**Kick-off: 42U four-post open rack**

Our installers fit out server and telecoms rooms where the equipment changes every few years. They need an open rack, without doors or panels, that can be reset for the next equipment instead of being replaced. We plan 2,000 a year, at a factory cost of no more than 140 euros each, packed.

**Equipment.** 42 units to IEC 60297 / EIA-310, with square holes for cage nuts. Normal width is 19 inch; the owner must be able to reset the rack to 21 and 23 inch. Our customers' shortest server slides reach only 750 mm between front and rear mounting faces, and their deepest chassis needs 1,200 mm. We need every setting between, in steps of 50 mm or less.

**Loads.** 600 kg of equipment, standing still. Anchored, the rack must not yield under a 250 N push at the top from any side, nor when fully loaded and tilted 10 degrees.

**Room.** Dry, indoors. At 19 inch the frame must stand within one 600 mm floor tile's width. Cable holders at the rear may project a further 110 mm each side. Cable trays hang 2,250 mm above the floor. Floors are uneven, so each foot needs 30 mm of adjustment, and the floor finish takes 10 MPa. Sites provide M10 floor anchors, or a wall brace with M10 bolts.

**Cables.** Cables up to 7 mm thick, already plugged in at both ends, must go into the holders from the side. Allow 2.5 kg of cable per holder.

**Earthing.** All the metalwork must be bonded, with a point for an M6 ring lug.

**Delivery.** It goes up stairs and in small lifts: no piece longer than 2.2 m, and 40 kg at most in total. Two people put it together with ordinary hand tools.

**Design reasoning**

**What the loads amount to**

600 kg is 5.9 kN, or 1.5 kN an upright. At the weakest section, roughly 180 mm² of punched 2 mm sheet, that is 8 MPa, so the weight hardly matters. Sway does. If one frame of two uprights takes the whole 250 N push, each of its four corners sees about 250 × 1.97 / 4 = 123 N m. Tilted 10 degrees, the load pushes sideways with 600 × 9.81 × sin 10° = 1,022 N, or 256 N an upright. Spread along a post that is held at both ends, this gives 256 × 1.97 / 3 = 168 N m at the bottom corner. I design the corners for that.

The lift and the stairs rule out a welded frame, so this is a bolted kit: four uprights, four beams across, six rails from front to back.

**Uprights that serve every corner**

A closed tube of 66 x 50 x 2 mm would be stiff, but it hides the backs of the cage nuts and adds about 3 kg an upright, which takes the rack to some 45 kg. I choose an open lipped channel, 66 mm across the face and 50 mm deep, in 2 mm S235. Taking all the sheet to 3 mm would add about 15 kg and also break the 40 kg limit.

The opening is 451 mm, so the frame is 583 mm wide, and 593 mm over the screw heads on its sides. That fits the tile. The face leaves 2.25 mm of steel beside the square holes. These are punched 9.6 mm, to be 9.5 mm once coated.

The hole pattern is alike at both ends, so turning the upright over makes the opposite hand. One part number at 8,000 a year justifies punching in the strip and roll forming, and serves the cost aim. The upright is 1,974 mm long. The trays leave height to spare, so I put the beams in the 53 mm beyond the mounting height at each end, where they take no rack units.

**Changing depth without a latch**

Fixed rails would need ten lengths to cover 750 to 1,200 mm in 50 mm steps. Telescoping rails need two pieces. A spring latch would make resetting quicker, but it costs money and leaves play in a frame that relies on stiff joints. I use screws.

Each rail is a channel sliding in another. The closed length settles the size: at 750 mm the tip of one half must stop 4 mm short of the other's end plate, to clear the weld. That makes each half 684 mm long and leaves a 200 mm overlap at 1,200 mm. Holes every 25 mm give the steps. There is 0.5 mm of play at each flange for folding scatter and paint; the M6 lock screws spring the flanges together across it.

Under the 250 N push from the front, the middle rail's joint sees 125 N × 0.956 m = 120 N m. Each rail end has a plate with two M8 screws 64 mm apart. At 25 N m a screw clamps with 25 / (0.2 × 0.008) = 15.6 kN, and at a friction of 0.15 the pair holds 15.6 × 0.15 × 64 = 150 N m. The plates also set the two webs side by side: 3 mm on the outer rail and 6 mm on the inner one leaves 1 mm between them. The 3 mm plate reaches 167 MPa beside the rail, so it is S355MC; the 6 mm one sees half that, and is S355MC too.

**Changing width, and keeping the frame square**

One-piece beams in three widths would mean buying new beams at every change. I split each beam into two nested angles that overlap by 224 mm, with columns of M6 screws at 50.8 mm pitch. One pitch out is 21 inch, two is 23 inch. The overlap sits near mid-span, where the sway moment passes through zero. On the base beam a peg stops the inner half at 19 inch.

Nesting puts the inner half one sheet thickness away from the upright. A 2 mm packer, spot welded on, fills the step; joggling a folded angle would need its own tool.

At each corner two M8 screws lie on one diagonal, 47 mm apart. Friction holds 15.6 × 0.15 × 47 = 110 N m, which isn't enough. Two more screws a corner would add 32,000 screws a year, plus their nuts. Instead I half-shear two 8 mm pegs on the other diagonal, into 8.4 mm holes. They take the missing 58 N m at 1.2 kN each, 129 MPa in bearing, and they square the frame during assembly.

The base beams sit behind the uprights' faces with their flanges inward, for the floor anchors. The top beams sit in front with their lips outward, where a wall brace reaches the slots. The base flange has to be notched for the foot plate. I estimate up to 255 MPa beside the base beam's inner screw at 10 degrees, still to be tested, so the base beams are S355MC. That grade folds at an inside radius of one thickness and is soft enough for clinch nuts.

**Feet and cables**

Tilted, the lower feet carry about 2.6 kN each. An M10 stem runs in a 6 mm tapped plate welded into the upright, with a lock nut below it where a spanner reaches. It winds in 21 mm and out 15 mm. A 50 mm pad bears on a ring of about 410 mm², so 6.3 MPa.

The cable holders are open hooks of 18 x 2 mm strip with a 7.9 mm gap behind a flared tongue. Four share the top rear rails' screws, two sit lower on the uprights and two on the rear top beam.

**Making it**

Beam halves (4,000 of each) and rails (12,000 of each) are turret punched and folded, which saves dedicated dies. Small flat pieces and hooks, at 8,000 to 16,000, earn press tools. The foot plate is laser cut, drilled and tapped; the stem is cold headed and thread rolled; the pad is pressed. Weldments are finished and their clinch nuts pressed in before powder coating at 60 micrometres. Screws, nuts, washers and earth studs are bought. Toothed washers and serrated heads cut through the paint, so the frame's joints bond. The two lower hooks on the uprights have pan-head screws, which alone would leave the paint whole and the hooks unbonded, so each has a toothed M6 washer under its head, like those on the earth studs.

**Putting it together**

Set the beams and rails to size on the bench. Bolt two uprights to a base and a top beam, twice. Join the frames with one middle rail, then bring in the other five from inside; four hooks go under the top rear screws. Fit the feet and the remaining hooks, tighten, level, lock and anchor.

**Check against the brief**

- 42U, 19/21/23 inch: met; hole columns 465.1, 515.9 and 566.7 mm apart.
- Depth: met, 750 to 1,200 mm in steps of 25.
- 600 kg standing: met by calculation; 8 MPa in the uprights, and about 160 MPa at most in the foot plates even if one weld carried them.
- 250 N push: to be tested. Corners and rail joints hold by calculation.
- 10 degrees loaded: to be tested. Corners hold with their pegs. With the feet wound right out, and if the anchors took no side load, the stems would reach about 310 MPa, bending and weight together. C10C can't be relied on for that, so before release either the anchors are shown to take the side load, or the stems get a stronger steel. The foot plates need both their welds here; on one alone they would yield.
- Tile: met, 593 mm. Holders: met, 97 mm a side.
- Trays: met, 2,031 mm with the feet right out.
- Feet: met, 36 mm of travel. Floor pressure: met, 6.3 MPa.
- Anchors and wall brace: met, 12 mm holes and 11 mm slots.
- Cables: met, 7.9 mm gap; 2.5 kg at a hook's far end gives 171 MPa.
- Earthing: an M6 stud on each base beam; the frame's bonding is to be tested. The two lower hooks bond through their toothed washers.
- Delivery: met, longest piece 1,974 mm, 32.5 kg. Hand tools: met.
- Cost: not costed. The single upright, the screws in place of latches, the half-sheared pegs and the folded beams and rails serve it.

I accept some weak spots. Empty and unanchored, the rack tips at about 319 N × 0.264 m / 2.0 m = 42 N at the top, so it must be anchored or braced before loading. Changing the depth means taking out 24 screws, and changing the width means unbolting the beams. At 23 inch only two columns of screws hold each overlap. A hard knock will bend a hook.

design.py (build123d, millimetres) builds the pieces and their assembly, and ends with product, the parts list, where each made piece names the folder of its shop programs. Its other words: bodies: what moves as one, the first standing still; joins: how the copies of a body hold; joints: a tree, each at 0 in the pose drawn; after: joints that move first; holds_by: the pair that keeps a setting, or hand, or load; stops: copies that meet at the end of a range; order: each copy with the way it comes from, and how far; show: about six seconds of the product at work; comes_out: pulls right out; carries: the load of its use; yearly: how many are made in a year; spec: the ratings, loads, sizes and flows of such a product.

FILE: design.py
"""Four-post open rack, 42U, sold as a bolted kit: six rails telescope in depth, and four beams in width."""
from math import cos, radians, sin

from build123d import *


# Sheet
T = 2
R = 2  # inside radius of the bends
BEND = R + T  # what a bend takes of each leg
M6, M6_CLEAR = 6, 6.6
M8, M8_CLEAR = 8, 9
M6_COARSE = 7  # where two sliding halves are screwed together
CLINCH_M6, CLINCH_M8 = 8.7, 10.5  # holes for self-clinching nuts
PEG_D, PEG_H, PEG_HOLE = 8, 1.2, 8.4  # half-sheared pegs, a close fit once coated
PLAY = 0.5  # between nested flanges, for the folds' scatter and the coat
NEST = T + PLAY
NOTCH_R = 2.5  # in the corners of notches

# Mounting faces: 19 inch rack, IEC 60297 / EIA-310
U, UNITS = 44.45, 42  # 126 holes an upright, at the standard's pitch
U_HOLES = (6.35, 22.225, 38.1)
SQUARE = 9.6  # 9.5 once coated
HOLE_SPAN = 465.1
OPENING = 451

# Uprights
POST_L, POST_SIDE, POST_LIP = 1974, 50, 12
POST_FACE = 66  # reaches in to the 19 inch opening
HALF_W = OPENING / 2 + POST_FACE
SIDE_ROWS = ((16, 23), (34, 41))  # each row: from the face, and first hole from mid-height
SIDE_PITCH, SIDE_COUNT = 25.6, 37

# Feet
FOOT_H = 42  # floor to upright
FOOT_AT = (28, 23)  # from the upright's side and face
FOOT_IN = 21  # levelling travel, until the lock nut is at the thread's end
M10, M10_PITCH, LOCK_NUT_H = 10, 1.5, 5  # the thin lock nut jams under the seat, where a spanner reaches it
SEAT_T, SEAT_L, SEAT_GAP, SEAT_CORNER = 6, 38, 0.3, 2.5  # butts on the upright's side, with a gap at its face
SEAT_XS = (T - FOOT_AT[0], T + SEAT_L - FOOT_AT[0])
SEAT_W = 2 * (FOOT_AT[1] - T - SEAT_GAP)
SEAT_ROOM = 1  # to the beam and the rail
PAD_D, PAD_T, PAD_H, PAD_R = 50, 2.5, 7, 5
PAD_CONE = (10, 21)  # radii at its top and bottom
HEX_AF, HEX_H = 13, 6
NECK_D, NECK_H = 9, 2  # where the rolled thread runs out
THREAD_START, STEM_TOP = PAD_H + HEX_H + NECK_H, 64
SPIGOT_D, PAD_HOLE, RIVET_D, RIVET_H = 8, 8.2, 11, 1.5
PAD_LINE = [(PAD_HOLE / 2, PAD_H - PAD_T / 2), (PAD_CONE[0], PAD_H - PAD_T / 2), (PAD_CONE[1], PAD_T / 2), (PAD_D / 2, PAD_T / 2)]

# Beams: two nested angles, which slide by one hole pitch from 19 to 21 inch, and by another to 23
BEAM_H, BEAM_FLANGE = 50, 50
LAP = 224
BEAM_PITCH, BEAM_SQUARES = 50.8, 6  # square holes in each half
BEAM_ROW = 28  # square holes, from the upright's end
ROW_GAP = 13  # screws each side of them; clear of the bend
LAP_XS = [(i - 1.5) * BEAM_PITCH for i in range(4)]
LAP_HOLES = [(x, BEAM_ROW + side * ROW_GAP) for x in LAP_XS for side in (-1, 1)]
CORNER_XS, CORNER_ZS = (HALF_W - 15, OPENING / 2 + 10), (17, 40)  # from the rack's middle, and from the upright's end
CORNER_HOLES = list(zip(CORNER_XS, CORNER_ZS))  # two M8 screws on one diagonal
CORNER_PEGS = list(zip(CORNER_XS, CORNER_ZS[::-1]))  # two pegs on the other set the frame square and keep it so
BASE_END = HALF_W - BEND - 1  # clear of the upright's inside radius
BASE_NOTCH = (HALF_W - T - SEAT_L - SEAT_ROOM, SEAT_T + SEAT_ROOM)  # the flange runs on past the inner screw, up to the seat
LIP_CHAMFER = 15
BRACE_SLOT, BRACE_AT = (20, 11), (258, 29)  # for an M10 wall brace
ANCHOR_D, ANCHOR_AT = 12, (205, 20)  # for M10 floor anchors
EARTH_AT = (160, 28)
STOP_AT = ((LAP + PEG_D) / 2, EARTH_AT[1])  # peg that sets 19 inch
PACKER_SIZE = (BASE_END - OPENING / 2, BEAM_H - BASE_NOTCH[1])
PACKER_HOLES, PACKER_PEGS = ([(x - OPENING / 2, z - BASE_NOTCH[1]) for x, z in points] for points in (CORNER_HOLES, CORNER_PEGS))

# Rail plates: one is welded on the root of each rail half, and bolts inside the upright's side
OUTER_PLATE_T, INNER_PLATE_T = 3, 6  # their step nests the rails' webs, with 1 of play
PLATE_W, PLATE_XS = 30, (-17, 80)  # its ends, from the rail's middle
PLATE_HOLES = (0, 64)
PLATE_Y = POST_SIDE - BEND - PLATE_W / 2  # from the upright's face
NUT_ROOM = 14  # hole in the rail's web, round the plate's nut
BEAD_ROOM = 4  # beside a 2 mm fillet weld

# Rails
DEPTH, DEPTH_MIN, DEPTH_STEP = 1200, 750, 25  # between the mounting faces
RAIL_H, RAIL_EDGE = 48, 30  # the flanges' edges, from the upright's side
RAIL_ROOT = PLATE_Y - PLATE_W / 2
RAIL_TIP = DEPTH_MIN - PLATE_Y - PLATE_W / 2 - BEAD_ROOM  # halves short enough to close to 750, for servers' slides
RAIL_CHAMFER = 5  # takes the points off the flanges
ROOT_TAPER = (12, 30)  # the flanges pass the foot's stem
RAIL_LEVELS = [level * ((POST_L - RAIL_H) / 2 - BASE_NOTCH[1]) for level in (-1, 0, 1)]  # from mid-height
EARS = (1, 1, -1)  # the plate points up or down at each level
RAIL_HOLE_X = 20.5  # lock screws, from the upright's side
LOCK_PITCH = 3 * DEPTH_STEP
LOCK_YS = [DEPTH / 2 + i * LOCK_PITCH for i in (-1, 0, 1)]
DEPTH_YS = sorted({y - step for y in LOCK_YS for step in range(0, DEPTH - DEPTH_MIN + 1, DEPTH_STEP)})
LOCK_FLANGES = ((1,), (1,), (-1, 1))  # lower or upper flange at each level

# Hole patterns of an upright
SQUARE_ZS = [(unit - UNITS / 2) * U + z for unit in range(UNITS) for z in U_HOLES]
SQUARE_X = HALF_W - HOLE_SPAN / 2
ROOT_ZS = sorted({end * (level + ear * x) for level, ear in zip(RAIL_LEVELS, EARS) for x in PLATE_HOLES for end in (-1, 1)})
SIDE_HOLES = [(y, end * (z + i * SIDE_PITCH)) for y, z in SIDE_ROWS for end in (-1, 1) for i in range(SIDE_COUNT)]
SIDE_HOLES = [(y, z) for y, z in SIDE_HOLES if all(max(abs(y - PLATE_Y), abs(z - root)) >= PLATE_W / 2 for root in ROOT_ZS)]
FACE_HOLES, PEG_HOLES = ([(HALF_W - x, end * (POST_L / 2 - z)) for x, z in points for end in (-1, 1)] for points in (CORNER_HOLES, CORNER_PEGS))
NOTCH_Y, NOTCH_H = POST_SIDE - BEND - 1, RAIL_H + 2 * NOTCH_R  # the lip is cut away where a rail comes in
LIP_NOTCHES = [(-POST_L / 2 - BEND, RAIL_LEVELS[0] + NOTCH_H / 2), (-NOTCH_H / 2, NOTCH_H / 2), (RAIL_LEVELS[2] - NOTCH_H / 2, POST_L / 2 + BEND)]

# Cable hooks
HOOK_W, HOOK_L, HOOK_H = 18, 85, 40
HOOK_STOP, HOOK_DROP, HOOK_TONGUE, HOOK_FLARE = 7, 16, 19, 40
HOOK_CORNER = 2
SIDE_HOOKS = ((0, 32), (1, 30))  # row and hole of the lowest hook, right and left; the two above it share the top rail's screws
BEAM_HOOKS = (LAP_XS[0], LAP_XS[-1])

LOW = (Align.CENTER, Align.CENTER, Align.MIN)
HIGH = (Align.CENTER, Align.CENTER, Align.MAX)
UP, DOWN, FORE, AFT = (0, 0, 1), (0, 0, -1), (0, -1, 0), (0, 1, 0)


def folded(points, t=T, r=R):
    """Section of a bent sheet, from the corners of its middle line."""
    with BuildSketch() as section:
        with BuildLine():
            FilletPolyline(*points, radius=r + t / 2)
        trace(line_width=t)
    return section.sketch


def facing(origin, direction):
    return Plane(origin, z_dir=direction).location


def make_upright():
    """Lipped channel, alike at both ends. Origin: outer corner, at mid-height."""
    with BuildPart() as upright:
        with BuildSketch():
            back = POST_SIDE - T / 2
            add(folded([(POST_FACE, T / 2), (T / 2, T / 2), (T / 2, back), (POST_LIP, back)]))
        extrude(amount=POST_L / 2, both=True)
        with BuildSketch(Plane.YZ):
            for low, high in LIP_NOTCHES:
                with Locations((NOTCH_Y, low)):
                    RectangleRounded(POST_LIP, high - low, NOTCH_R, align=(Align.MIN, Align.MIN))
        extrude(amount=POST_LIP, mode=Mode.SUBTRACT)
        with BuildSketch(Plane.XZ):
            with Locations([(SQUARE_X, z) for z in SQUARE_ZS]):
                Rectangle(SQUARE, SQUARE)
            with Locations(FACE_HOLES):
                Circle(M8_CLEAR / 2)
            with Locations(PEG_HOLES):
                Circle(PEG_HOLE / 2)
        extrude(amount=-T, mode=Mode.SUBTRACT)
        with BuildSketch(Plane.YZ):
            with Locations(SIDE_HOLES):
                Circle(M6_CLEAR / 2)
            with Locations([(PLATE_Y, z) for z in ROOT_ZS]):
                Circle(M8_CLEAR / 2)
        extrude(amount=T, mode=Mode.SUBTRACT)
    return upright.part


def beam_holes(top, outer):
    """Square holes (x, z) and round holes (x, z, d) in the web of a beam half."""
    hand, lift = (1, 0) if outer else (-1, NEST)
    lap_d = CLINCH_M6 if top == outer else M6_COARSE  # the nuts sit in the half that is behind
    corner_d = M8_CLEAR if top else CLINCH_M8
    squares = [(hand * (LAP_XS[0] + i * BEAM_PITCH), BEAM_ROW - lift) for i in range(BEAM_SQUARES)]
    rounds = [(x, z - lift, lap_d) for x, z in LAP_HOLES] + [(hand * x, z - lift, corner_d) for x, z in CORNER_HOLES]
    return squares, rounds


def make_beam(top, outer):
    """Half of a beam. Origin: heel of the angle, in the middle of the lap."""
    hand, lift = (1, 0) if outer else (-1, NEST)
    end = HALF_W if top else BASE_END
    squares, rounds = beam_holes(top, outer)
    with BuildPart() as beam:
        with BuildSketch(Plane.YZ.offset(-hand * LAP / 2)):
            add(folded([(T / 2, BEAM_H), (T / 2, T / 2), (BEAM_FLANGE, T / 2)]))
        extrude(amount=hand * (LAP / 2 + end))
        with BuildSketch(Plane.XZ):
            with Locations(squares):
                Rectangle(SQUARE, SQUARE)
            for x, z, d in rounds:
                with Locations((x, z)):
                    Circle(d / 2)
        extrude(amount=-T, mode=Mode.SUBTRACT)
        if top:
            chamfer(beam.edges().filter_by(Axis.Z).group_by(Axis.Y)[-1].sort_by(Axis.X)[-1 if outer else 0], LIP_CHAMFER)
            with BuildSketch(), Locations((hand * BRACE_AT[0], BRACE_AT[1])):
                SlotOverall(*BRACE_SLOT, rotation=90)
            extrude(amount=T, mode=Mode.SUBTRACT)
        else:
            with BuildSketch(Plane.XZ), Locations((hand * end, -lift)):
                RectangleRounded(2 * (end - BASE_NOTCH[0]), 2 * BASE_NOTCH[1], NOTCH_R)
            extrude(amount=-BEAM_FLANGE, mode=Mode.SUBTRACT)
            with Locations((hand * ANCHOR_AT[0], ANCHOR_AT[1])):
                Hole(ANCHOR_D / 2, T)
        if outer:
            pegs = [facing((x, T, z), FORE) for x, z in CORNER_PEGS]
            if not top:
                pegs.append(Pos(*STOP_AT))
                with Locations(EARTH_AT):
                    Hole(M6 / 2, T)
            with Locations(pegs):
                Cylinder(PEG_D / 2, T + PEG_H, align=LOW)
                Cylinder(PEG_D / 2, PEG_H, align=LOW, mode=Mode.SUBTRACT)
    return beam.part


def make_top_beam_outer():
    return make_beam(top=True, outer=True)


def make_top_beam_inner():
    return make_beam(top=True, outer=False)


def make_base_beam_outer():
    return make_beam(top=False, outer=True)


def make_base_beam_inner():
    return make_beam(top=False, outer=False)


def make_packer():
    """Spot welded to an inner beam half: carries its pegs, and brings both mounting faces into one plane."""
    with BuildPart() as packer:
        with BuildSketch():
            RectangleRounded(*PACKER_SIZE, R, align=(Align.MIN, Align.MIN))
            with Locations(PACKER_HOLES):
                Circle(M8_CLEAR / 2, mode=Mode.SUBTRACT)
        extrude(amount=T)
        with Locations([(x, y, T) for x, y in PACKER_PEGS]):
            Cylinder(PEG_D / 2, T + PEG_H, align=HIGH)
            Cylinder(PEG_D / 2, PEG_H, align=HIGH, mode=Mode.SUBTRACT)
    return packer.part


def make_rail(plate_t, height, hole_d, hole_ys):
    """Channel with a row of holes in each flange. Origin: the upright's outer corner, level with the rail's middle."""
    web, flange = T + plate_t + T / 2, (height - T) / 2
    with BuildPart() as rail:
        with BuildSketch(Plane.XZ.offset(-RAIL_ROOT)):
            add(folded([(RAIL_EDGE, flange), (web, flange), (web, -flange), (RAIL_EDGE, -flange)]))
        extrude(amount=RAIL_ROOT - RAIL_TIP)
        chamfer(rail.edges().filter_by(Axis.Z).group_by(Axis.X)[-1].group_by(Axis.Y)[-1], RAIL_CHAMFER)
        with BuildSketch():
            Polygon((RAIL_EDGE, RAIL_ROOT), (RAIL_EDGE, RAIL_ROOT + ROOT_TAPER[1]), (RAIL_EDGE - ROOT_TAPER[0], RAIL_ROOT), align=None)
            with Locations([(RAIL_HOLE_X, y) for y in hole_ys]):
                Circle(hole_d / 2)
        extrude(amount=height / 2, both=True, mode=Mode.SUBTRACT)
        with Locations(facing((web, PLATE_Y, 0), (1, 0, 0))):
            Hole(NUT_ROOM / 2, T)
    return rail.part


def make_outer_rail():
    """Each flange has a hole for each step of depth."""
    return make_rail(OUTER_PLATE_T, RAIL_H, M6_COARSE, DEPTH_YS)


def make_inner_rail():
    """Each flange has three holes."""
    return make_rail(INNER_PLATE_T, RAIL_H - 2 * NEST, CLINCH_M6, LOCK_YS)


def make_plate(thickness):
    """Takes two M8 clinch nuts. Origin: the first of them, on the face that bears on the upright."""
    with BuildPart() as plate:
        with BuildSketch():
            with Locations((sum(PLATE_XS) / 2, 0)):
                RectangleRounded(PLATE_XS[1] - PLATE_XS[0], PLATE_W, BEND)
            with Locations([(x, 0) for x in PLATE_HOLES]):
                Circle(CLINCH_M8 / 2, mode=Mode.SUBTRACT)
        extrude(amount=thickness)
    return plate.part


def make_outer_plate():
    return make_plate(OUTER_PLATE_T)


def make_inner_plate():
    return make_plate(INNER_PLATE_T)


def make_foot_seat():
    """Tapped plate in the foot of an upright. Origin: middle of the thread."""
    with BuildPart() as seat:
        with BuildSketch(), Locations((sum(SEAT_XS) / 2, 0)):
            RectangleRounded(SEAT_L, SEAT_W, SEAT_CORNER)
        extrude(amount=SEAT_T / 2, both=True)
        Hole(M10 / 2)
    return seat.part


def make_foot_pad():
    with BuildPart() as pad:
        with BuildSketch(Plane.XZ):
            add(folded(PAD_LINE, PAD_T, PAD_R))
        revolve()
    return pad.part


def make_foot_stem(tail_d=RIVET_D, tail_h=RIVET_H):
    """M10 stud with a spanner hexagon; its spigot is riveted under the pad. Origin: on the floor."""
    with BuildPart() as stem:
        with BuildSketch(Plane.XY.offset(PAD_H)):
            RegularPolygon(HEX_AF / 2, 6, major_radius=False)
        extrude(amount=HEX_H)
        with Locations((0, 0, PAD_H)):
            Cylinder(NECK_D / 2, THREAD_START - PAD_H, align=LOW)
            Cylinder(SPIGOT_D / 2, PAD_T, align=HIGH)
        with Locations((0, 0, THREAD_START)):
            Cylinder(M10 / 2, STEM_TOP - THREAD_START, align=LOW)
        with Locations((0, 0, PAD_H - PAD_T)):
            Cylinder(tail_d / 2, tail_h, align=HIGH)
    return stem.part


def make_cable_hook():
    """Open loop of strip with a flared mouth; its hole takes an M6 clinch nut or passes an M8 screw. Origin: the screw, on its back."""
    x, z = HOOK_L - T / 2, (HOOK_H - T) / 2
    knee = z - HOOK_DROP
    tip = (x + HOOK_TONGUE * sin(radians(HOOK_FLARE)), knee - HOOK_TONGUE * cos(radians(HOOK_FLARE)))
    with BuildPart() as hook:
        with BuildSketch(Plane.XZ):
            add(folded([(x, HOOK_STOP - z), (x, -z), (T / 2, -z), (T / 2, z), (x, z), (x, knee), tip]))
        extrude(amount=HOOK_W / 2, both=True)
        ends = hook.faces().filter_by(GeomType.PLANE).sort_by(SortBy.AREA)[:2]
        fillet([edge for end in ends for edge in end.edges().sort_by(SortBy.LENGTH)[:2]], HOOK_CORNER)
        with Locations(Plane.YZ):
            Hole(CLINCH_M6 / 2, T)
    return hook.part


# Standard parts
SHORT, MEDIUM, STUD_L, M8_L = 8, 10, 12, 16  # lengths of the M6 screws and stud, and of the M8 screws
PITCH = {M6: 1, M8: 1.25, M10: M10_PITCH}
TOOTHED_M6, TOOTHED_M8 = 0.7, 0.8
M8_SHANK, M8_CLINCH_H, FLANGE_NUT_H = 1.4, 5.5, 8


def make_screw(d, length, head_d, head_h, rim, key=0, flange=None):
    """Button head with a socket for a key, or pan head with a cross recess."""
    with BuildPart() as screw:
        with BuildSketch(Plane.XZ):
            with BuildLine():
                Polyline((head_d / 2, rim), (head_d / 2, 0), (d / 2, 0), (d / 2, -length), (0, -length), (0, head_h), (head_d / 4, head_h))
                RadiusArc((head_d / 4, head_h), (head_d / 2, rim), head_d / 2)
            make_face()
        revolve()
        if flange:
            Cylinder(flange / 2, rim, align=LOW)
        with BuildSketch(Plane.XY.offset(head_h)):
            if key:
                RegularPolygon(key / 2, 6, major_radius=False)
            else:
                with PolarLocations(0, 2, angular_range=180):
                    Rectangle(d, 1.2)
        extrude(amount=-d / 3, mode=Mode.SUBTRACT)
    return screw.part


def make_nut(bore, across_flats, height, flange=None):
    with BuildPart() as nut:
        with BuildSketch():
            RegularPolygon(across_flats / 2, 6, major_radius=False, rotation=30)
        extrude(amount=height)
        if flange:
            Cylinder(flange[0] / 2, flange[1], align=LOW)
        Hole(bore / 2)
    return nut.part


def make_ring(bore, d, height, shank=None):
    """A washer or, with a shank, a self-clinching nut."""
    with BuildPart() as ring:
        Cylinder(d / 2, height, align=LOW)
        if shank:
            Cylinder(shank[0] / 2, shank[1], align=HIGH)
        Hole(bore / 2)
    return ring.part


# Places. The rear frame is the front one turned round; in each list the front frame's copies come first.
MID = Pos(0, 0, FOOT_H + POST_L / 2)
FRAMES = [MID, Pos(0, DEPTH, 0) * MID * Rot(0, 0, 180)]
CORNERS = [frame * Rot(0, turn, 0) * Pos(-HALF_W, 0, 0) for frame in FRAMES for turn in (0, 180)]
BASES = [frame * Pos(0, T, -POST_L / 2) for frame in FRAMES]
TOPS = [frame * Pos(0, 0, POST_L / 2) * Rot(180, 0, 0) for frame in FRAMES]
INNER, ON_WASHER = Pos(0, T, NEST), Pos(0, 0, TOOTHED_M8)
FEET = [frame * Pos(hand * (HALF_W - FOOT_AT[0]), FOOT_AT[1], -MID.position.Z) for frame in FRAMES for hand in (-1, 1)]
SEATS = [foot * Pos(0, 0, FOOT_H + SEAT_T / 2) * Rot(0, 0, 180 * (i % 2)) for i, foot in enumerate(FEET)]
PACKERS = [beam * Pos(-OPENING / 2, 0, BASE_NOTCH[1]) * Rot(90, 180, 0) for pair in zip(BASES, TOPS) for beam in pair]
RAILS = [corner * Pos(0, 0, up * level) for corner, up in zip(CORNERS, (1, -1) * 2) for level in RAIL_LEVELS]
PLATES = [rail * Plane((T, PLATE_Y, 0), x_dir=(0, 0, ear), z_dir=(1, 0, 0)).location
          for rail, ear in zip(RAILS, [up * ear for up in (1, -1) * 2 for ear in EARS])]
HOOKED = (8, 11)  # the top rear plates, whose screws also hold hooks
PLATE_NUTS = [plate * Pos(x, 0, OUTER_PLATE_T if i < 6 else INNER_PLATE_T) for i, plate in enumerate(PLATES) for x in PLATE_HOLES]
RAIL_WASHERS = [plate * facing((x, 0, -T - T * (i in HOOKED)), DOWN) for i, plate in enumerate(PLATES) for x in PLATE_HOLES]
LOCKS = [(f"Inner rail-{i}", facing((rail * Pos(RAIL_HOLE_X, y, 0)).position + (0, 0, side * RAIL_H / 2), (0, 0, side)))
         for i, (rail, sides) in enumerate(zip(RAILS[6:], LOCK_FLANGES * 2), 1) for side in sides for y in LOCK_YS]
LOCK_SCREWS = [place for _, place in LOCKS]
ENDS = [(hand * x, z, T * (hand < 0)) for hand in (-1, 1) for x, z in CORNER_HOLES]  # x, z, packer
BASE_WASHERS = [base * facing((x, -T, z), FORE) for base in BASES for x, z, _ in ENDS]
BASE_NUTS = [base * facing((x, T + packer, z), AFT) for base in BASES for x, z, packer in ENDS]
TOP_WASHERS = [top * facing((x, T + packer, z), AFT) for top in TOPS for x, z, packer in ENDS]
TOP_NUTS = [top * facing((x, -T, z), FORE) for top in TOPS for x, z, _ in ENDS]
BASE_LAP_SCREWS = [base * facing((x, 0, z), FORE) for base in BASES for x, z in LAP_HOLES]
BASE_LAP_NUTS = [base * facing((x, 2 * T, z), AFT) for base in BASES for x, z in LAP_HOLES]
TOP_LAP_SCREWS = [top * facing((x, 2 * T, z), AFT) for top in TOPS for x, z in LAP_HOLES if top is TOPS[0] or x not in BEAM_HOOKS]
TOP_LAP_NUTS = [top * facing((x, 0, z), FORE) for top in TOPS for x, z in LAP_HOLES]
POST_HOOKS = [corner * Pos(0, SIDE_ROWS[row][0], up * (SIDE_ROWS[row][1] + i * SIDE_PITCH)) * Rot(0, 180, 0)
              for corner, up, (row, i) in zip(CORNERS[2:], (1, -1), SIDE_HOOKS)]
TOP_HOOKS = [TOPS[1] * Pos(x, 2 * T, BEAM_ROW) * Rot(0, 0, 90) * Rot(180, 0, 0) for x in BEAM_HOOKS]
RAIL_HOOKS = [corner * Pos(0, PLATE_Y, up * (RAIL_LEVELS[2] - x)) * Rot(0, 180, 0) for corner, up in zip(CORNERS[2:], (1, -1)) for x in PLATE_HOLES]
BACK = (-1, 0, 0)
HOOK_WASHERS = [hook * facing((-T, 0, 0), BACK) for hook in POST_HOOKS]
BEAM_HOOK_SCREWS = [hook * facing((-2 * T, 0, 0), BACK) for hook in TOP_HOOKS]  # their flanges cover the square holes
EARTHS = [base * Pos(*EARTH_AT) for base in BASES]

if __name__ == "__main__":
    upright, packer, hook = make_upright(), make_packer(), make_cable_hook()

    top_outer, top_inner = make_top_beam_outer(), make_top_beam_inner()

    base_outer, base_inner = make_base_beam_outer(), make_base_beam_inner()
    outer_rail, inner_rail = make_outer_rail(), make_inner_rail()
    outer_plate, inner_plate = make_outer_plate(), make_inner_plate()
    seat, stem, pad = make_foot_seat(), make_foot_stem(), make_foot_pad()
    short_screw, stud = make_screw(M6, SHORT, 12, 4.6, 2), Cylinder(M6 / 2, STUD_L, align=LOW)
    flange_screw, m8_screw = make_screw(M6, MEDIUM, 10, 3.3, 1.2, key=4, flange=13.6), make_screw(M8, M8_L, 14, 4.4, 0.8, key=5)
    nut, lock_nut, flange_nut = make_nut(M6, 10, 5.2), make_nut(M10, 16, LOCK_NUT_H), make_nut(M8, 13, FLANGE_NUT_H, flange=(17.9, 1.2))
    clinch_nut, m8_clinch_nut = make_ring(M6, 11, 4, shank=(CLINCH_M6, 0.9)), make_ring(M8, 12.7, M8_CLINCH_H, shank=(CLINCH_M8, M8_SHANK))
    toothed_washer, m8_washer = make_ring(6.4, 11, TOOTHED_M6), make_ring(8.4, 15, TOOTHED_M8)
    assembly = Compound(children=[
        *[place * upright for place in CORNERS],  # Upright
        *[place * top_outer for place in TOPS],  # Top beam outer
        *[place * INNER * top_inner for place in TOPS],  # Top beam inner
        *[place * base_outer for place in BASES],  # Base beam outer
        *[place * INNER * base_inner for place in BASES],  # Base beam inner
        *[place * packer for place in PACKERS],  # Packer
        *[place * outer_rail for place in RAILS[:6]],  # Outer rail
        *[place * inner_rail for place in RAILS[6:]],  # Inner rail
        *[place * outer_plate for place in PLATES[:6]],  # Outer plate
        *[place * inner_plate for place in PLATES[6:]],  # Inner plate
        *[place * seat for place in SEATS],  # Foot seat
        *[place * stem for place in FEET],  # Foot stem
        *[place * pad for place in FEET],  # Foot pad
        *[place * Pos(0, 0, FOOT_H - LOCK_NUT_H) * lock_nut for place in FEET],  # Lock nut
        *[place * hook for place in POST_HOOKS + TOP_HOOKS + RAIL_HOOKS],  # Cable hook
        *[place * ON_WASHER * m8_screw for place in BASE_WASHERS],  # Base screw
        *[place * m8_washer for place in BASE_WASHERS],  # Base washer
        *[place * m8_clinch_nut for place in BASE_NUTS],  # Base nut
        *[place * ON_WASHER * m8_screw for place in TOP_WASHERS],  # Top screw
        *[place * m8_washer for place in TOP_WASHERS],  # Top washer
        *[place * flange_nut for place in TOP_NUTS],  # Top nut
        *[place * ON_WASHER * m8_screw for place in RAIL_WASHERS],  # Rail screw
        *[place * m8_washer for place in RAIL_WASHERS],  # Rail washer
        *[place * m8_clinch_nut for place in PLATE_NUTS],  # Plate nut
        *[place * flange_screw for place in BASE_LAP_SCREWS],  # Base lap screw
        *[place * clinch_nut for place in BASE_LAP_NUTS],  # Base lap nut
        *[place * flange_screw for place in TOP_LAP_SCREWS],  # Top lap screw
        *[place * clinch_nut for place in TOP_LAP_NUTS],  # Top lap nut
        *[place * flange_screw for place in LOCK_SCREWS],  # Lock screw
        *[place * facing((0, 0, -NEST - T), DOWN) * clinch_nut for place in LOCK_SCREWS],  # Rail nut
        *[place * Pos(0, 0, TOOTHED_M6) * short_screw for place in HOOK_WASHERS],  # Hook screw
        *[place * toothed_washer for place in HOOK_WASHERS],  # Hook washer
        *[place * flange_screw for place in BEAM_HOOK_SCREWS],  # Beam hook screw
        *[place * Plane.YZ.offset(T).location * clinch_nut for place in POST_HOOKS + TOP_HOOKS],  # Hook nut
        *[place * stud for place in EARTHS],  # Earth stud
        *[place * Pos(0, 0, T) * toothed_washer for place in EARTHS],  # Earth washer
        *[place * Pos(0, 0, T + TOOTHED_M6) * nut for place in EARTHS],  # Earth nut
    ])

# Copies that go with each upright, with a frame's inner and outer beam halves, and with a front and a rear upright
WITH_UPRIGHT = {"Upright": 1, "Foot seat": 1, "Base screw": 2, "Base washer": 2, "Base nut": 2, "Top screw": 2, "Top washer": 2, "Top nut": 2,
                "Rail screw": 6, "Rail washer": 6, "Plate nut": 6}
WITH_HALVES = ({"Top beam inner": 1, "Base beam inner": 1, "Packer": 2, "Base lap nut": 8},
               {"Top beam outer": 1, "Base beam outer": 1, "Top lap nut": 8, "Earth stud": 1, "Earth washer": 1, "Earth nut": 1})
WITH_FRAME = ({"Outer rail": 3, "Outer plate": 3},
              {"Inner rail": 3, "Inner plate": 3, "Rail nut": 12, "Cable hook": 1, "Hook nut": 1, "Hook screw": 1, "Hook washer": 1})
EACH = {**WITH_UPRIGHT, **WITH_HALVES[0], **WITH_HALVES[1], **WITH_FRAME[0], **WITH_FRAME[1], "Base lap screw": 8}
QUARTERS = ("front left", "front right", "rear right", "rear left")
SHARED_HOOKS = {HOOKED[0]: (5, 6), HOOKED[1]: (7, 8)}  # first and last hook under each plate's screws


def copies(name, first, last):
    return [f"{name}-{i}" for i in range(first, last + 1)]


def of(name, k):
    """The copies of a piece that belong to the k-th upright or frame, from 0."""
    return copies(name, k * EACH[name] + 1, (k + 1) * EACH[name])


def quarter(k):
    """An upright with all that is fixed to it."""
    frame, side = divmod(k, 2)
    names = [copy for kinds, n in ((WITH_UPRIGHT, k), (WITH_HALVES[side], frame), (WITH_FRAME[frame], side)) for name in kinds for copy in of(name, n)]
    if frame:
        names += copies("Cable hook", *SHARED_HOOKS[HOOKED[side]])
    beam_hooks = copies("Cable hook", 3, 4) + copies("Hook nut", 3, 4)  # they come off to set the width, and go on free holes
    return names + beam_hooks * (k == 2)


def put(names, *path):
    return {"put": names, "path": path}


def group(name, first, *steps):
    return {"group": name, "steps": [{"put": first}, *steps]}


def frame_steps(frame):
    """Sets the width of two beams on the bench, and bolts two uprights to them."""
    n, pair = frame + 1, (2 * frame, 2 * frame + 1)
    inward = Vector(0, 70 * (1 - 2 * frame), 0)

    def both(name):
        return of(name, pair[0]) + of(name, pair[1])

    return [
        *[group(f"upright {k + 1}", of("Upright", k), put(of("Foot seat", k), (0, 0, -20))) for k in pair],
        group(f"base inner {n}", of("Base beam inner", frame), put(of("Packer", frame)[:1], -inward),
              put(of("Base nut", pair[0]) + of("Base lap nut", frame), inward)),
        group(f"base outer {n}", of("Base beam outer", frame), put(of("Base nut", pair[1]), inward), put(of("Earth stud", frame), (0, 0, -20))),
        group(f"top inner {n}", of("Top beam inner", frame), put(of("Packer", frame)[1:], inward)),
        group(f"top outer {n}", of("Top beam outer", frame), put(of("Top lap nut", frame), inward)),
        group(f"base beam {n}", [f"@base outer {n}"], put([f"@base inner {n}"], inward), put(of("Base lap screw", frame), -inward),
              put(of("Earth washer", frame), (0, 0, 60)), put(of("Earth nut", frame), (0, 0, 60))),
        group(f"top beam {n}", [f"@top outer {n}"], put([f"@top inner {n}"], -inward),
              put(copies("Top lap screw", *((9, 12) if frame else (1, 8))), -inward)),
        {"put": [f"@base beam {n}"]},
        *[put([f"@upright {k + 1}"], -inward) for k in pair],
        *[put(names, -inward) for names in (both("Base washer"), both("Base screw"), [f"@top beam {n}"], both("Top washer"), both("Top screw"))],
        put(both("Top nut"), inward / 4, (0, 0, 70)),
    ]


def mate(i):
    """The inner rail half that nests in the i-th outer one; the twelve halves count from 0."""
    return i + (9 if i < 3 else 3)


def half_names(i):
    """A rail half, and its plate."""
    return [f"{('Outer', 'Inner')[i // 6]} {piece}-{i % 6 + 1}" for piece in ("rail", "plate")]


def rail_steps(i):
    """Lays an inner half into its outer one on the bench, where its rounded heels lead it in, and locks the depth."""
    inward = PLATES[i].z_axis.direction * 80
    locks = {n: place.z_axis.direction for n, (owner, place) in enumerate(LOCKS, 1) if owner == half_names(mate(i))[0]}

    def half(j, *more):
        rail, plate = half_names(j)
        return group(f"half {j + 1}", [rail], put([plate], -inward), put(copies("Plate nut", 2 * j + 1, 2 * j + 2), inward), *more)

    return [half(i), half(mate(i), *[put([f"Rail nut-{n}"], out * -10, inward) for n, out in locks.items()]),
            group(f"rail {i + 1}", [f"@half {i + 1}"], put([f"@half {mate(i) + 1}"], inward),
                  *[put([f"Lock screw-{n}"], out * 20) for n, out in locks.items()])]


def root_steps(i):
    """Bolts a rail half to its upright."""
    hooks = [copies("Cable hook", *SHARED_HOOKS[i])] if i in HOOKED else []
    fixings = [copies(name, 2 * i + 1, 2 * i + 2) for name in ("Rail washer", "Rail screw")]
    return [put(names, PLATES[i].z_axis.direction * -25, (0, 60 if i >= 6 else -60, 0)) for names in hooks + fixings]


def hook_steps(i, place):
    """Presses the nut into a hook, and screws the hook on."""
    out, side = place.x_axis.direction, place.y_axis.direction
    fixings = [f"Beam hook screw-{i - len(POST_HOOKS)}"] if i > len(POST_HOOKS) else [f"Hook washer-{i}", f"Hook screw-{i}"]
    return [group(f"hook {i}", [f"Cable hook-{i}"], put([f"Hook nut-{i}"], out * 10, side * 20)), put([f"@hook {i}"], out * 70),
            *[put([piece], out * -80) for piece in fixings]]


def foot_steps(i):
    return [group(f"foot {i}", [f"Foot stem-{i}"], put([f"Foot pad-{i}"], (0, 0, -20)), put([f"Lock nut-{i}"], (0, 0, 40))),
            put([f"@foot {i}"], (0, 0, -40))]


POWDER, BLACK, ZINC = "#2b2b2d paint", "blackened steel", "zinc steel"
MILD = "mild steel S235"
STRONG = "structural steel S355"  # S355MC to EN 10149-2, 80 HRB at most: it folds at one thickness and takes clinch nuts and studs


def made(folder, material=MILD, finish=POWDER, **more):
    return {"folder": folder, "material": material, "finish": finish, **more}


def bought(name, finish=ZINC, **more):
    return {"bought": name, "finish": finish, **more}


def thread(male, d, low, high):
    return [{"male": male, "d": d, "pitch": PITCH[d], "from": [0, 0, low], "to": [0, 0, high]}]


def turned(screws, degrees):
    return dict.fromkeys(screws, degrees)


def slide(name, on, moves, axis, travel, screws, holds_by, **first):
    return {"name": name, "type": "slide", "on": on, "moves": moves, "at": MID.position, "axis": axis, "range": travel,
            "comes_out": True, "after": {**turned(screws, SCREW_OUT), **first}, "holds_by": holds_by}


# Screws that are taken out to reset the frame, each with its place and the quarter that has its thread
DEPTH_SCREWS = {f"Lock screw-{i}": (place, QUARTERS[3 if place.position.X < 0 else 2]) for i, place in enumerate(LOCK_SCREWS, 1)}
WIDTH_SCREWS = {
    **{f"Base lap screw-{i}": (place, QUARTERS[0 if i <= 8 else 2]) for i, place in enumerate(BASE_LAP_SCREWS, 1)},
    **{f"Top lap screw-{i}": (place, QUARTERS[1 if i <= 8 else 3]) for i, place in enumerate(TOP_LAP_SCREWS, 1)},
    **{f"Beam hook screw-{i}": (place, QUARTERS[2]) for i, place in enumerate(BEAM_HOOK_SCREWS, 1)},
}
SET_SCREWS = {**DEPTH_SCREWS, **WIDTH_SCREWS}
SCREW_OUT = 360 * (MEDIUM + 1)  # degrees; once free, the screws are put aside
PUSHED_IN = DEPTH_MIN - BEAD_ROOM - DEPTH  # the rails meet the weld beads 2 sooner
WOUND_IN = 360 * FOOT_IN / M10_PITCH  # a foot also winds 15 further out, and then comes off
WIDER = 2 * BEAM_PITCH  # from 19 to 23 inch
RATED_KG, BUNDLE_N = 600, 25  # on the uprights; cables in one hook

product = {
    "name": "42U four-post open rack",
    "yearly": 2000,
    "pieces": {
        "Upright": made("upright"),
        "Top beam outer": made("top_beam_outer"),
        "Top beam inner": made("top_beam_inner"),
        "Base beam outer": made("base_beam_outer", STRONG),
        "Base beam inner": made("base_beam_inner", STRONG),
        "Packer": made("packer"),
        "Outer rail": made("outer_rail"),
        "Inner rail": made("inner_rail"),
        "Outer plate": made("outer_plate", STRONG),
        "Inner plate": made("inner_plate"),
        "Cable hook": made("cable_hook"),
        "Foot seat": made("foot_seat", threads=thread(False, M10, -SEAT_T / 2, SEAT_T / 2)),
        "Foot stem": made("foot_stem", "cold-heading steel C10C", ZINC, set=True, threads=thread(True, M10, THREAD_START, STEM_TOP)),
        "Foot pad": made("foot_pad", "steel DC01", ZINC),
        # The M8 screws are tightened to 25 N m. Teeth and serrations cut through the coat, so each joint is locked and bonded to earth
        **{name: bought(f"ISO7380 M8x{M8_L} 10.9") for name in ("Base screw", "Top screw")},
        "Rail screw": bought(f"ISO7380 M8x{M8_L} 10.9", BLACK),
        **{name: bought("toothed lock washer DIN 6798 A 8.4", finish, material="spring steel", grams=0.8)
           for name, finish in (("Base washer", ZINC), ("Top washer", ZINC), ("Rail washer", BLACK))},
        **{name: bought("self-clinching nut M8", POWDER, material="steel", grams=4, threads=thread(False, M8, -M8_SHANK, M8_CLINCH_H))
           for name in ("Base nut", "Plate nut")},
        "Top nut": bought("serrated flange nut DIN 6923 M8", BLACK, material="steel", grams=7, threads=thread(False, M8, 0, FLANGE_NUT_H)),
        **{name: bought(f"serrated flange button screw ISO 7380-2 M6x{MEDIUM}", finish, material="steel", grams=4, threads=thread(True, M6, -MEDIUM, 0))
           for name, finish in (("Base lap screw", ZINC), ("Top lap screw", ZINC), ("Lock screw", ZINC), ("Beam hook screw", BLACK))},
        **{name: bought("CLINCH M6", POWDER) for name in ("Base lap nut", "Top lap nut", "Rail nut", "Hook nut")},
        "Hook screw": bought(f"ISO7045 M6x{SHORT}", BLACK),  # ends within its nut, clear of the cables
        "Lock nut": bought("ISO4035 M10"),
        "Earth stud": bought(f"STUD M6x{STUD_L}"),
        **{name: bought("toothed lock washer DIN 6798 A 6.4", material="spring steel", grams=0.4) for name in ("Hook washer", "Earth washer")},
        "Earth nut": bought("ISO4032 M6"),
    },
    "bodies": {
        **{name: quarter(k) for k, name in enumerate(QUARTERS)},
        **{f"foot {i}": [f"Foot stem-{i}", f"Foot pad-{i}"] for i in range(1, 5)},
        **{f"nut {i}": [f"Lock nut-{i}"] for i in range(1, 5)},
        **{screw: [screw] for screw in SET_SCREWS},
    },
    "joins": [
        *[[f"Foot seat-{i}", f"Upright-{i}", "weld"] for i in range(1, 5)],  # MIG from below, along the face and the side
        *[[*half_names(i), "weld"] for i in range(12)],  # MIG in a jig, round the plate's lap on the web
        *[[packer, f"{beam} beam inner-{frame + 1}", "weld"] for frame in (0, 1) for packer, beam in zip(of("Packer", frame), ("Base", "Top"))],  # two spots
        *[[f"Foot stem-{i}", f"Foot pad-{i}", "stake"] for i in range(1, 5)],
        # Nuts and studs clinch: the sheet flows into their undercuts. They go in before the coat
        *[[f"Plate nut-{i + 1}", half_names(i // 2)[1], "press"] for i in range(len(PLATE_NUTS))],
        *[[f"Rail nut-{i}", rail, "press"] for i, (rail, _) in enumerate(LOCKS, 1)],
        *[[f"Hook nut-{i}", f"Cable hook-{i}", "press"] for i in range(1, 5)],
        *[[nut, f"{beam}-{frame + 1}", "press"] for frame in (0, 1) for beam, nuts in (
            ("Base beam inner", of("Base lap nut", frame) + of("Base nut", 2 * frame)),
            ("Base beam outer", of("Earth stud", frame) + of("Base nut", 2 * frame + 1)),
            ("Top beam outer", of("Top lap nut", frame))) for nut in nuts],
    ],
    "joints": [
        # Each beam and rail is set on the bench, before it is bolted on. The ranges end at the last holes; further out, the halves part
        # Tight screws spring the rails' flanges together across their play
        slide("depth", "front left", "rear left", AFT, [PUSHED_IN, 0], DEPTH_SCREWS, ["Lock screw-13", "Outer rail-1"]),
        slide("width", "front left", "front right", (1, 0, 0), [0, WIDER], SET_SCREWS, ["Base lap screw-1", "Base beam outer-1"]),
        slide("rear width", "rear left", "rear right", (1, 0, 0), [0, WIDER], SET_SCREWS, ["Base lap screw-9", "Base beam outer-2"], width=WIDER),
        *[{"name": screw, "type": "screw", "on": body, "moves": screw, "at": place.position, "axis": place.z_axis.direction,
           "pitch": PITCH[M6], "range": [0, SCREW_OUT], "comes_out": True} for screw, (place, body) in SET_SCREWS.items()],
        *[{"name": f"level {i}", "type": "screw", "on": QUARTERS[i - 1], "moves": f"foot {i}", "at": place.position, "axis": UP,
           "pitch": M10_PITCH, "range": [0, WOUND_IN], "after": {f"nut {i}": WOUND_IN},
           "holds_by": [f"Lock nut-{i}", f"Foot seat-{i}"]} for i, place in enumerate(FEET, 1)],
        *[{"name": f"nut {i}", "type": "screw", "on": f"foot {i}", "moves": f"nut {i}", "at": place.position, "axis": DOWN,
           "pitch": M10_PITCH, "range": [0, WOUND_IN]} for i, place in enumerate(FEET, 1)],  # down to the thread's end
    ],
    "stops": [{"joint": "depth", "at": PUSHED_IN, "between": ["Outer rail-2", "Inner plate-5"]},
              *[{"joint": name, "at": 0, "between": [f"Base beam inner-{i}", f"Base beam outer-{i}"]} for i, name in enumerate(("width", "rear width"), 1)],
              *[{"joint": f"level {i}", "at": WOUND_IN, "between": [f"Lock nut-{i}", f"Foot seat-{i}"]} for i in range(1, 5)]],
    "order": [  # weldments, feet, and all that has clinch nuts come ready from the factory
        *frame_steps(0),
        {"group": "rear frame", "steps": frame_steps(1)},
        *[step for i in range(6) for step in rail_steps(i)],
        # One middle rail joins the frames; the others go in one by one, from inside
        put(["@rail 2"], (80, 0, 0)), *root_steps(1),
        put(["@rear frame"], (-40, 0, 0), (0, 80, 0)), *root_steps(mate(1)),
        *[step for i in (4, 0, 3, 2, 5) for step in (put([f"@rail {i + 1}"], PLATES[i].z_axis.direction * 80), *root_steps(i), *root_steps(mate(i)))],
        *[step for i in range(1, 5) for step in foot_steps(i)],
        *[step for hook in enumerate(POST_HOOKS + TOP_HOOKS, 1) for step in hook_steps(*hook)],
    ],
    "show": [
        {"move": turned(DEPTH_SCREWS, SCREW_OUT), "seconds": 0.4},
        {"move": {"depth": DEPTH_MIN - DEPTH}, "seconds": 1.3},
        {"move": {**turned(DEPTH_SCREWS, 0), **turned(WIDTH_SCREWS, SCREW_OUT), "nut 1": WOUND_IN}, "seconds": 0.4},
        {"move": {"width": WIDER, "rear width": WIDER, "level 1": WOUND_IN}, "seconds": 1},
        {"move": {"width": 0, "rear width": 0, "level 1": 0}, "seconds": 1},
        {"move": {**turned(DEPTH_SCREWS, SCREW_OUT), **turned(WIDTH_SCREWS, 0), "nut 1": 0}, "seconds": 0.4},
        {"move": {"depth": 0}, "seconds": 1.3},
        {"move": turned(DEPTH_SCREWS, 0), "seconds": 0.4},
    ],
    "carries": [{"on": copies("Upright", 1, 4), "newtons": round(9.81 * RATED_KG)}],
    # Before it is loaded, the rack is anchored to the floor through its base flanges, or braced to a wall
    "spec": {"mates": [["Upright-1", "rack 19 posts"]], "rated_kg": RATED_KG, "grams": 32500,
             "loads": [*[{"on": "Upright-1", "newtons": 250, "way": way, "at": [-HALF_W, 0, FOOT_H + POST_L - BEAM_H]} for way in ((1, 0, 0), AFT)],
                       {"on": "Cable hook-1", "newtons": BUNDLE_N, "way": DOWN, "at": (POST_HOOKS[0] * Pos(HOOK_L / 2, 0, HOOK_H / 2 - T)).position}]},
}
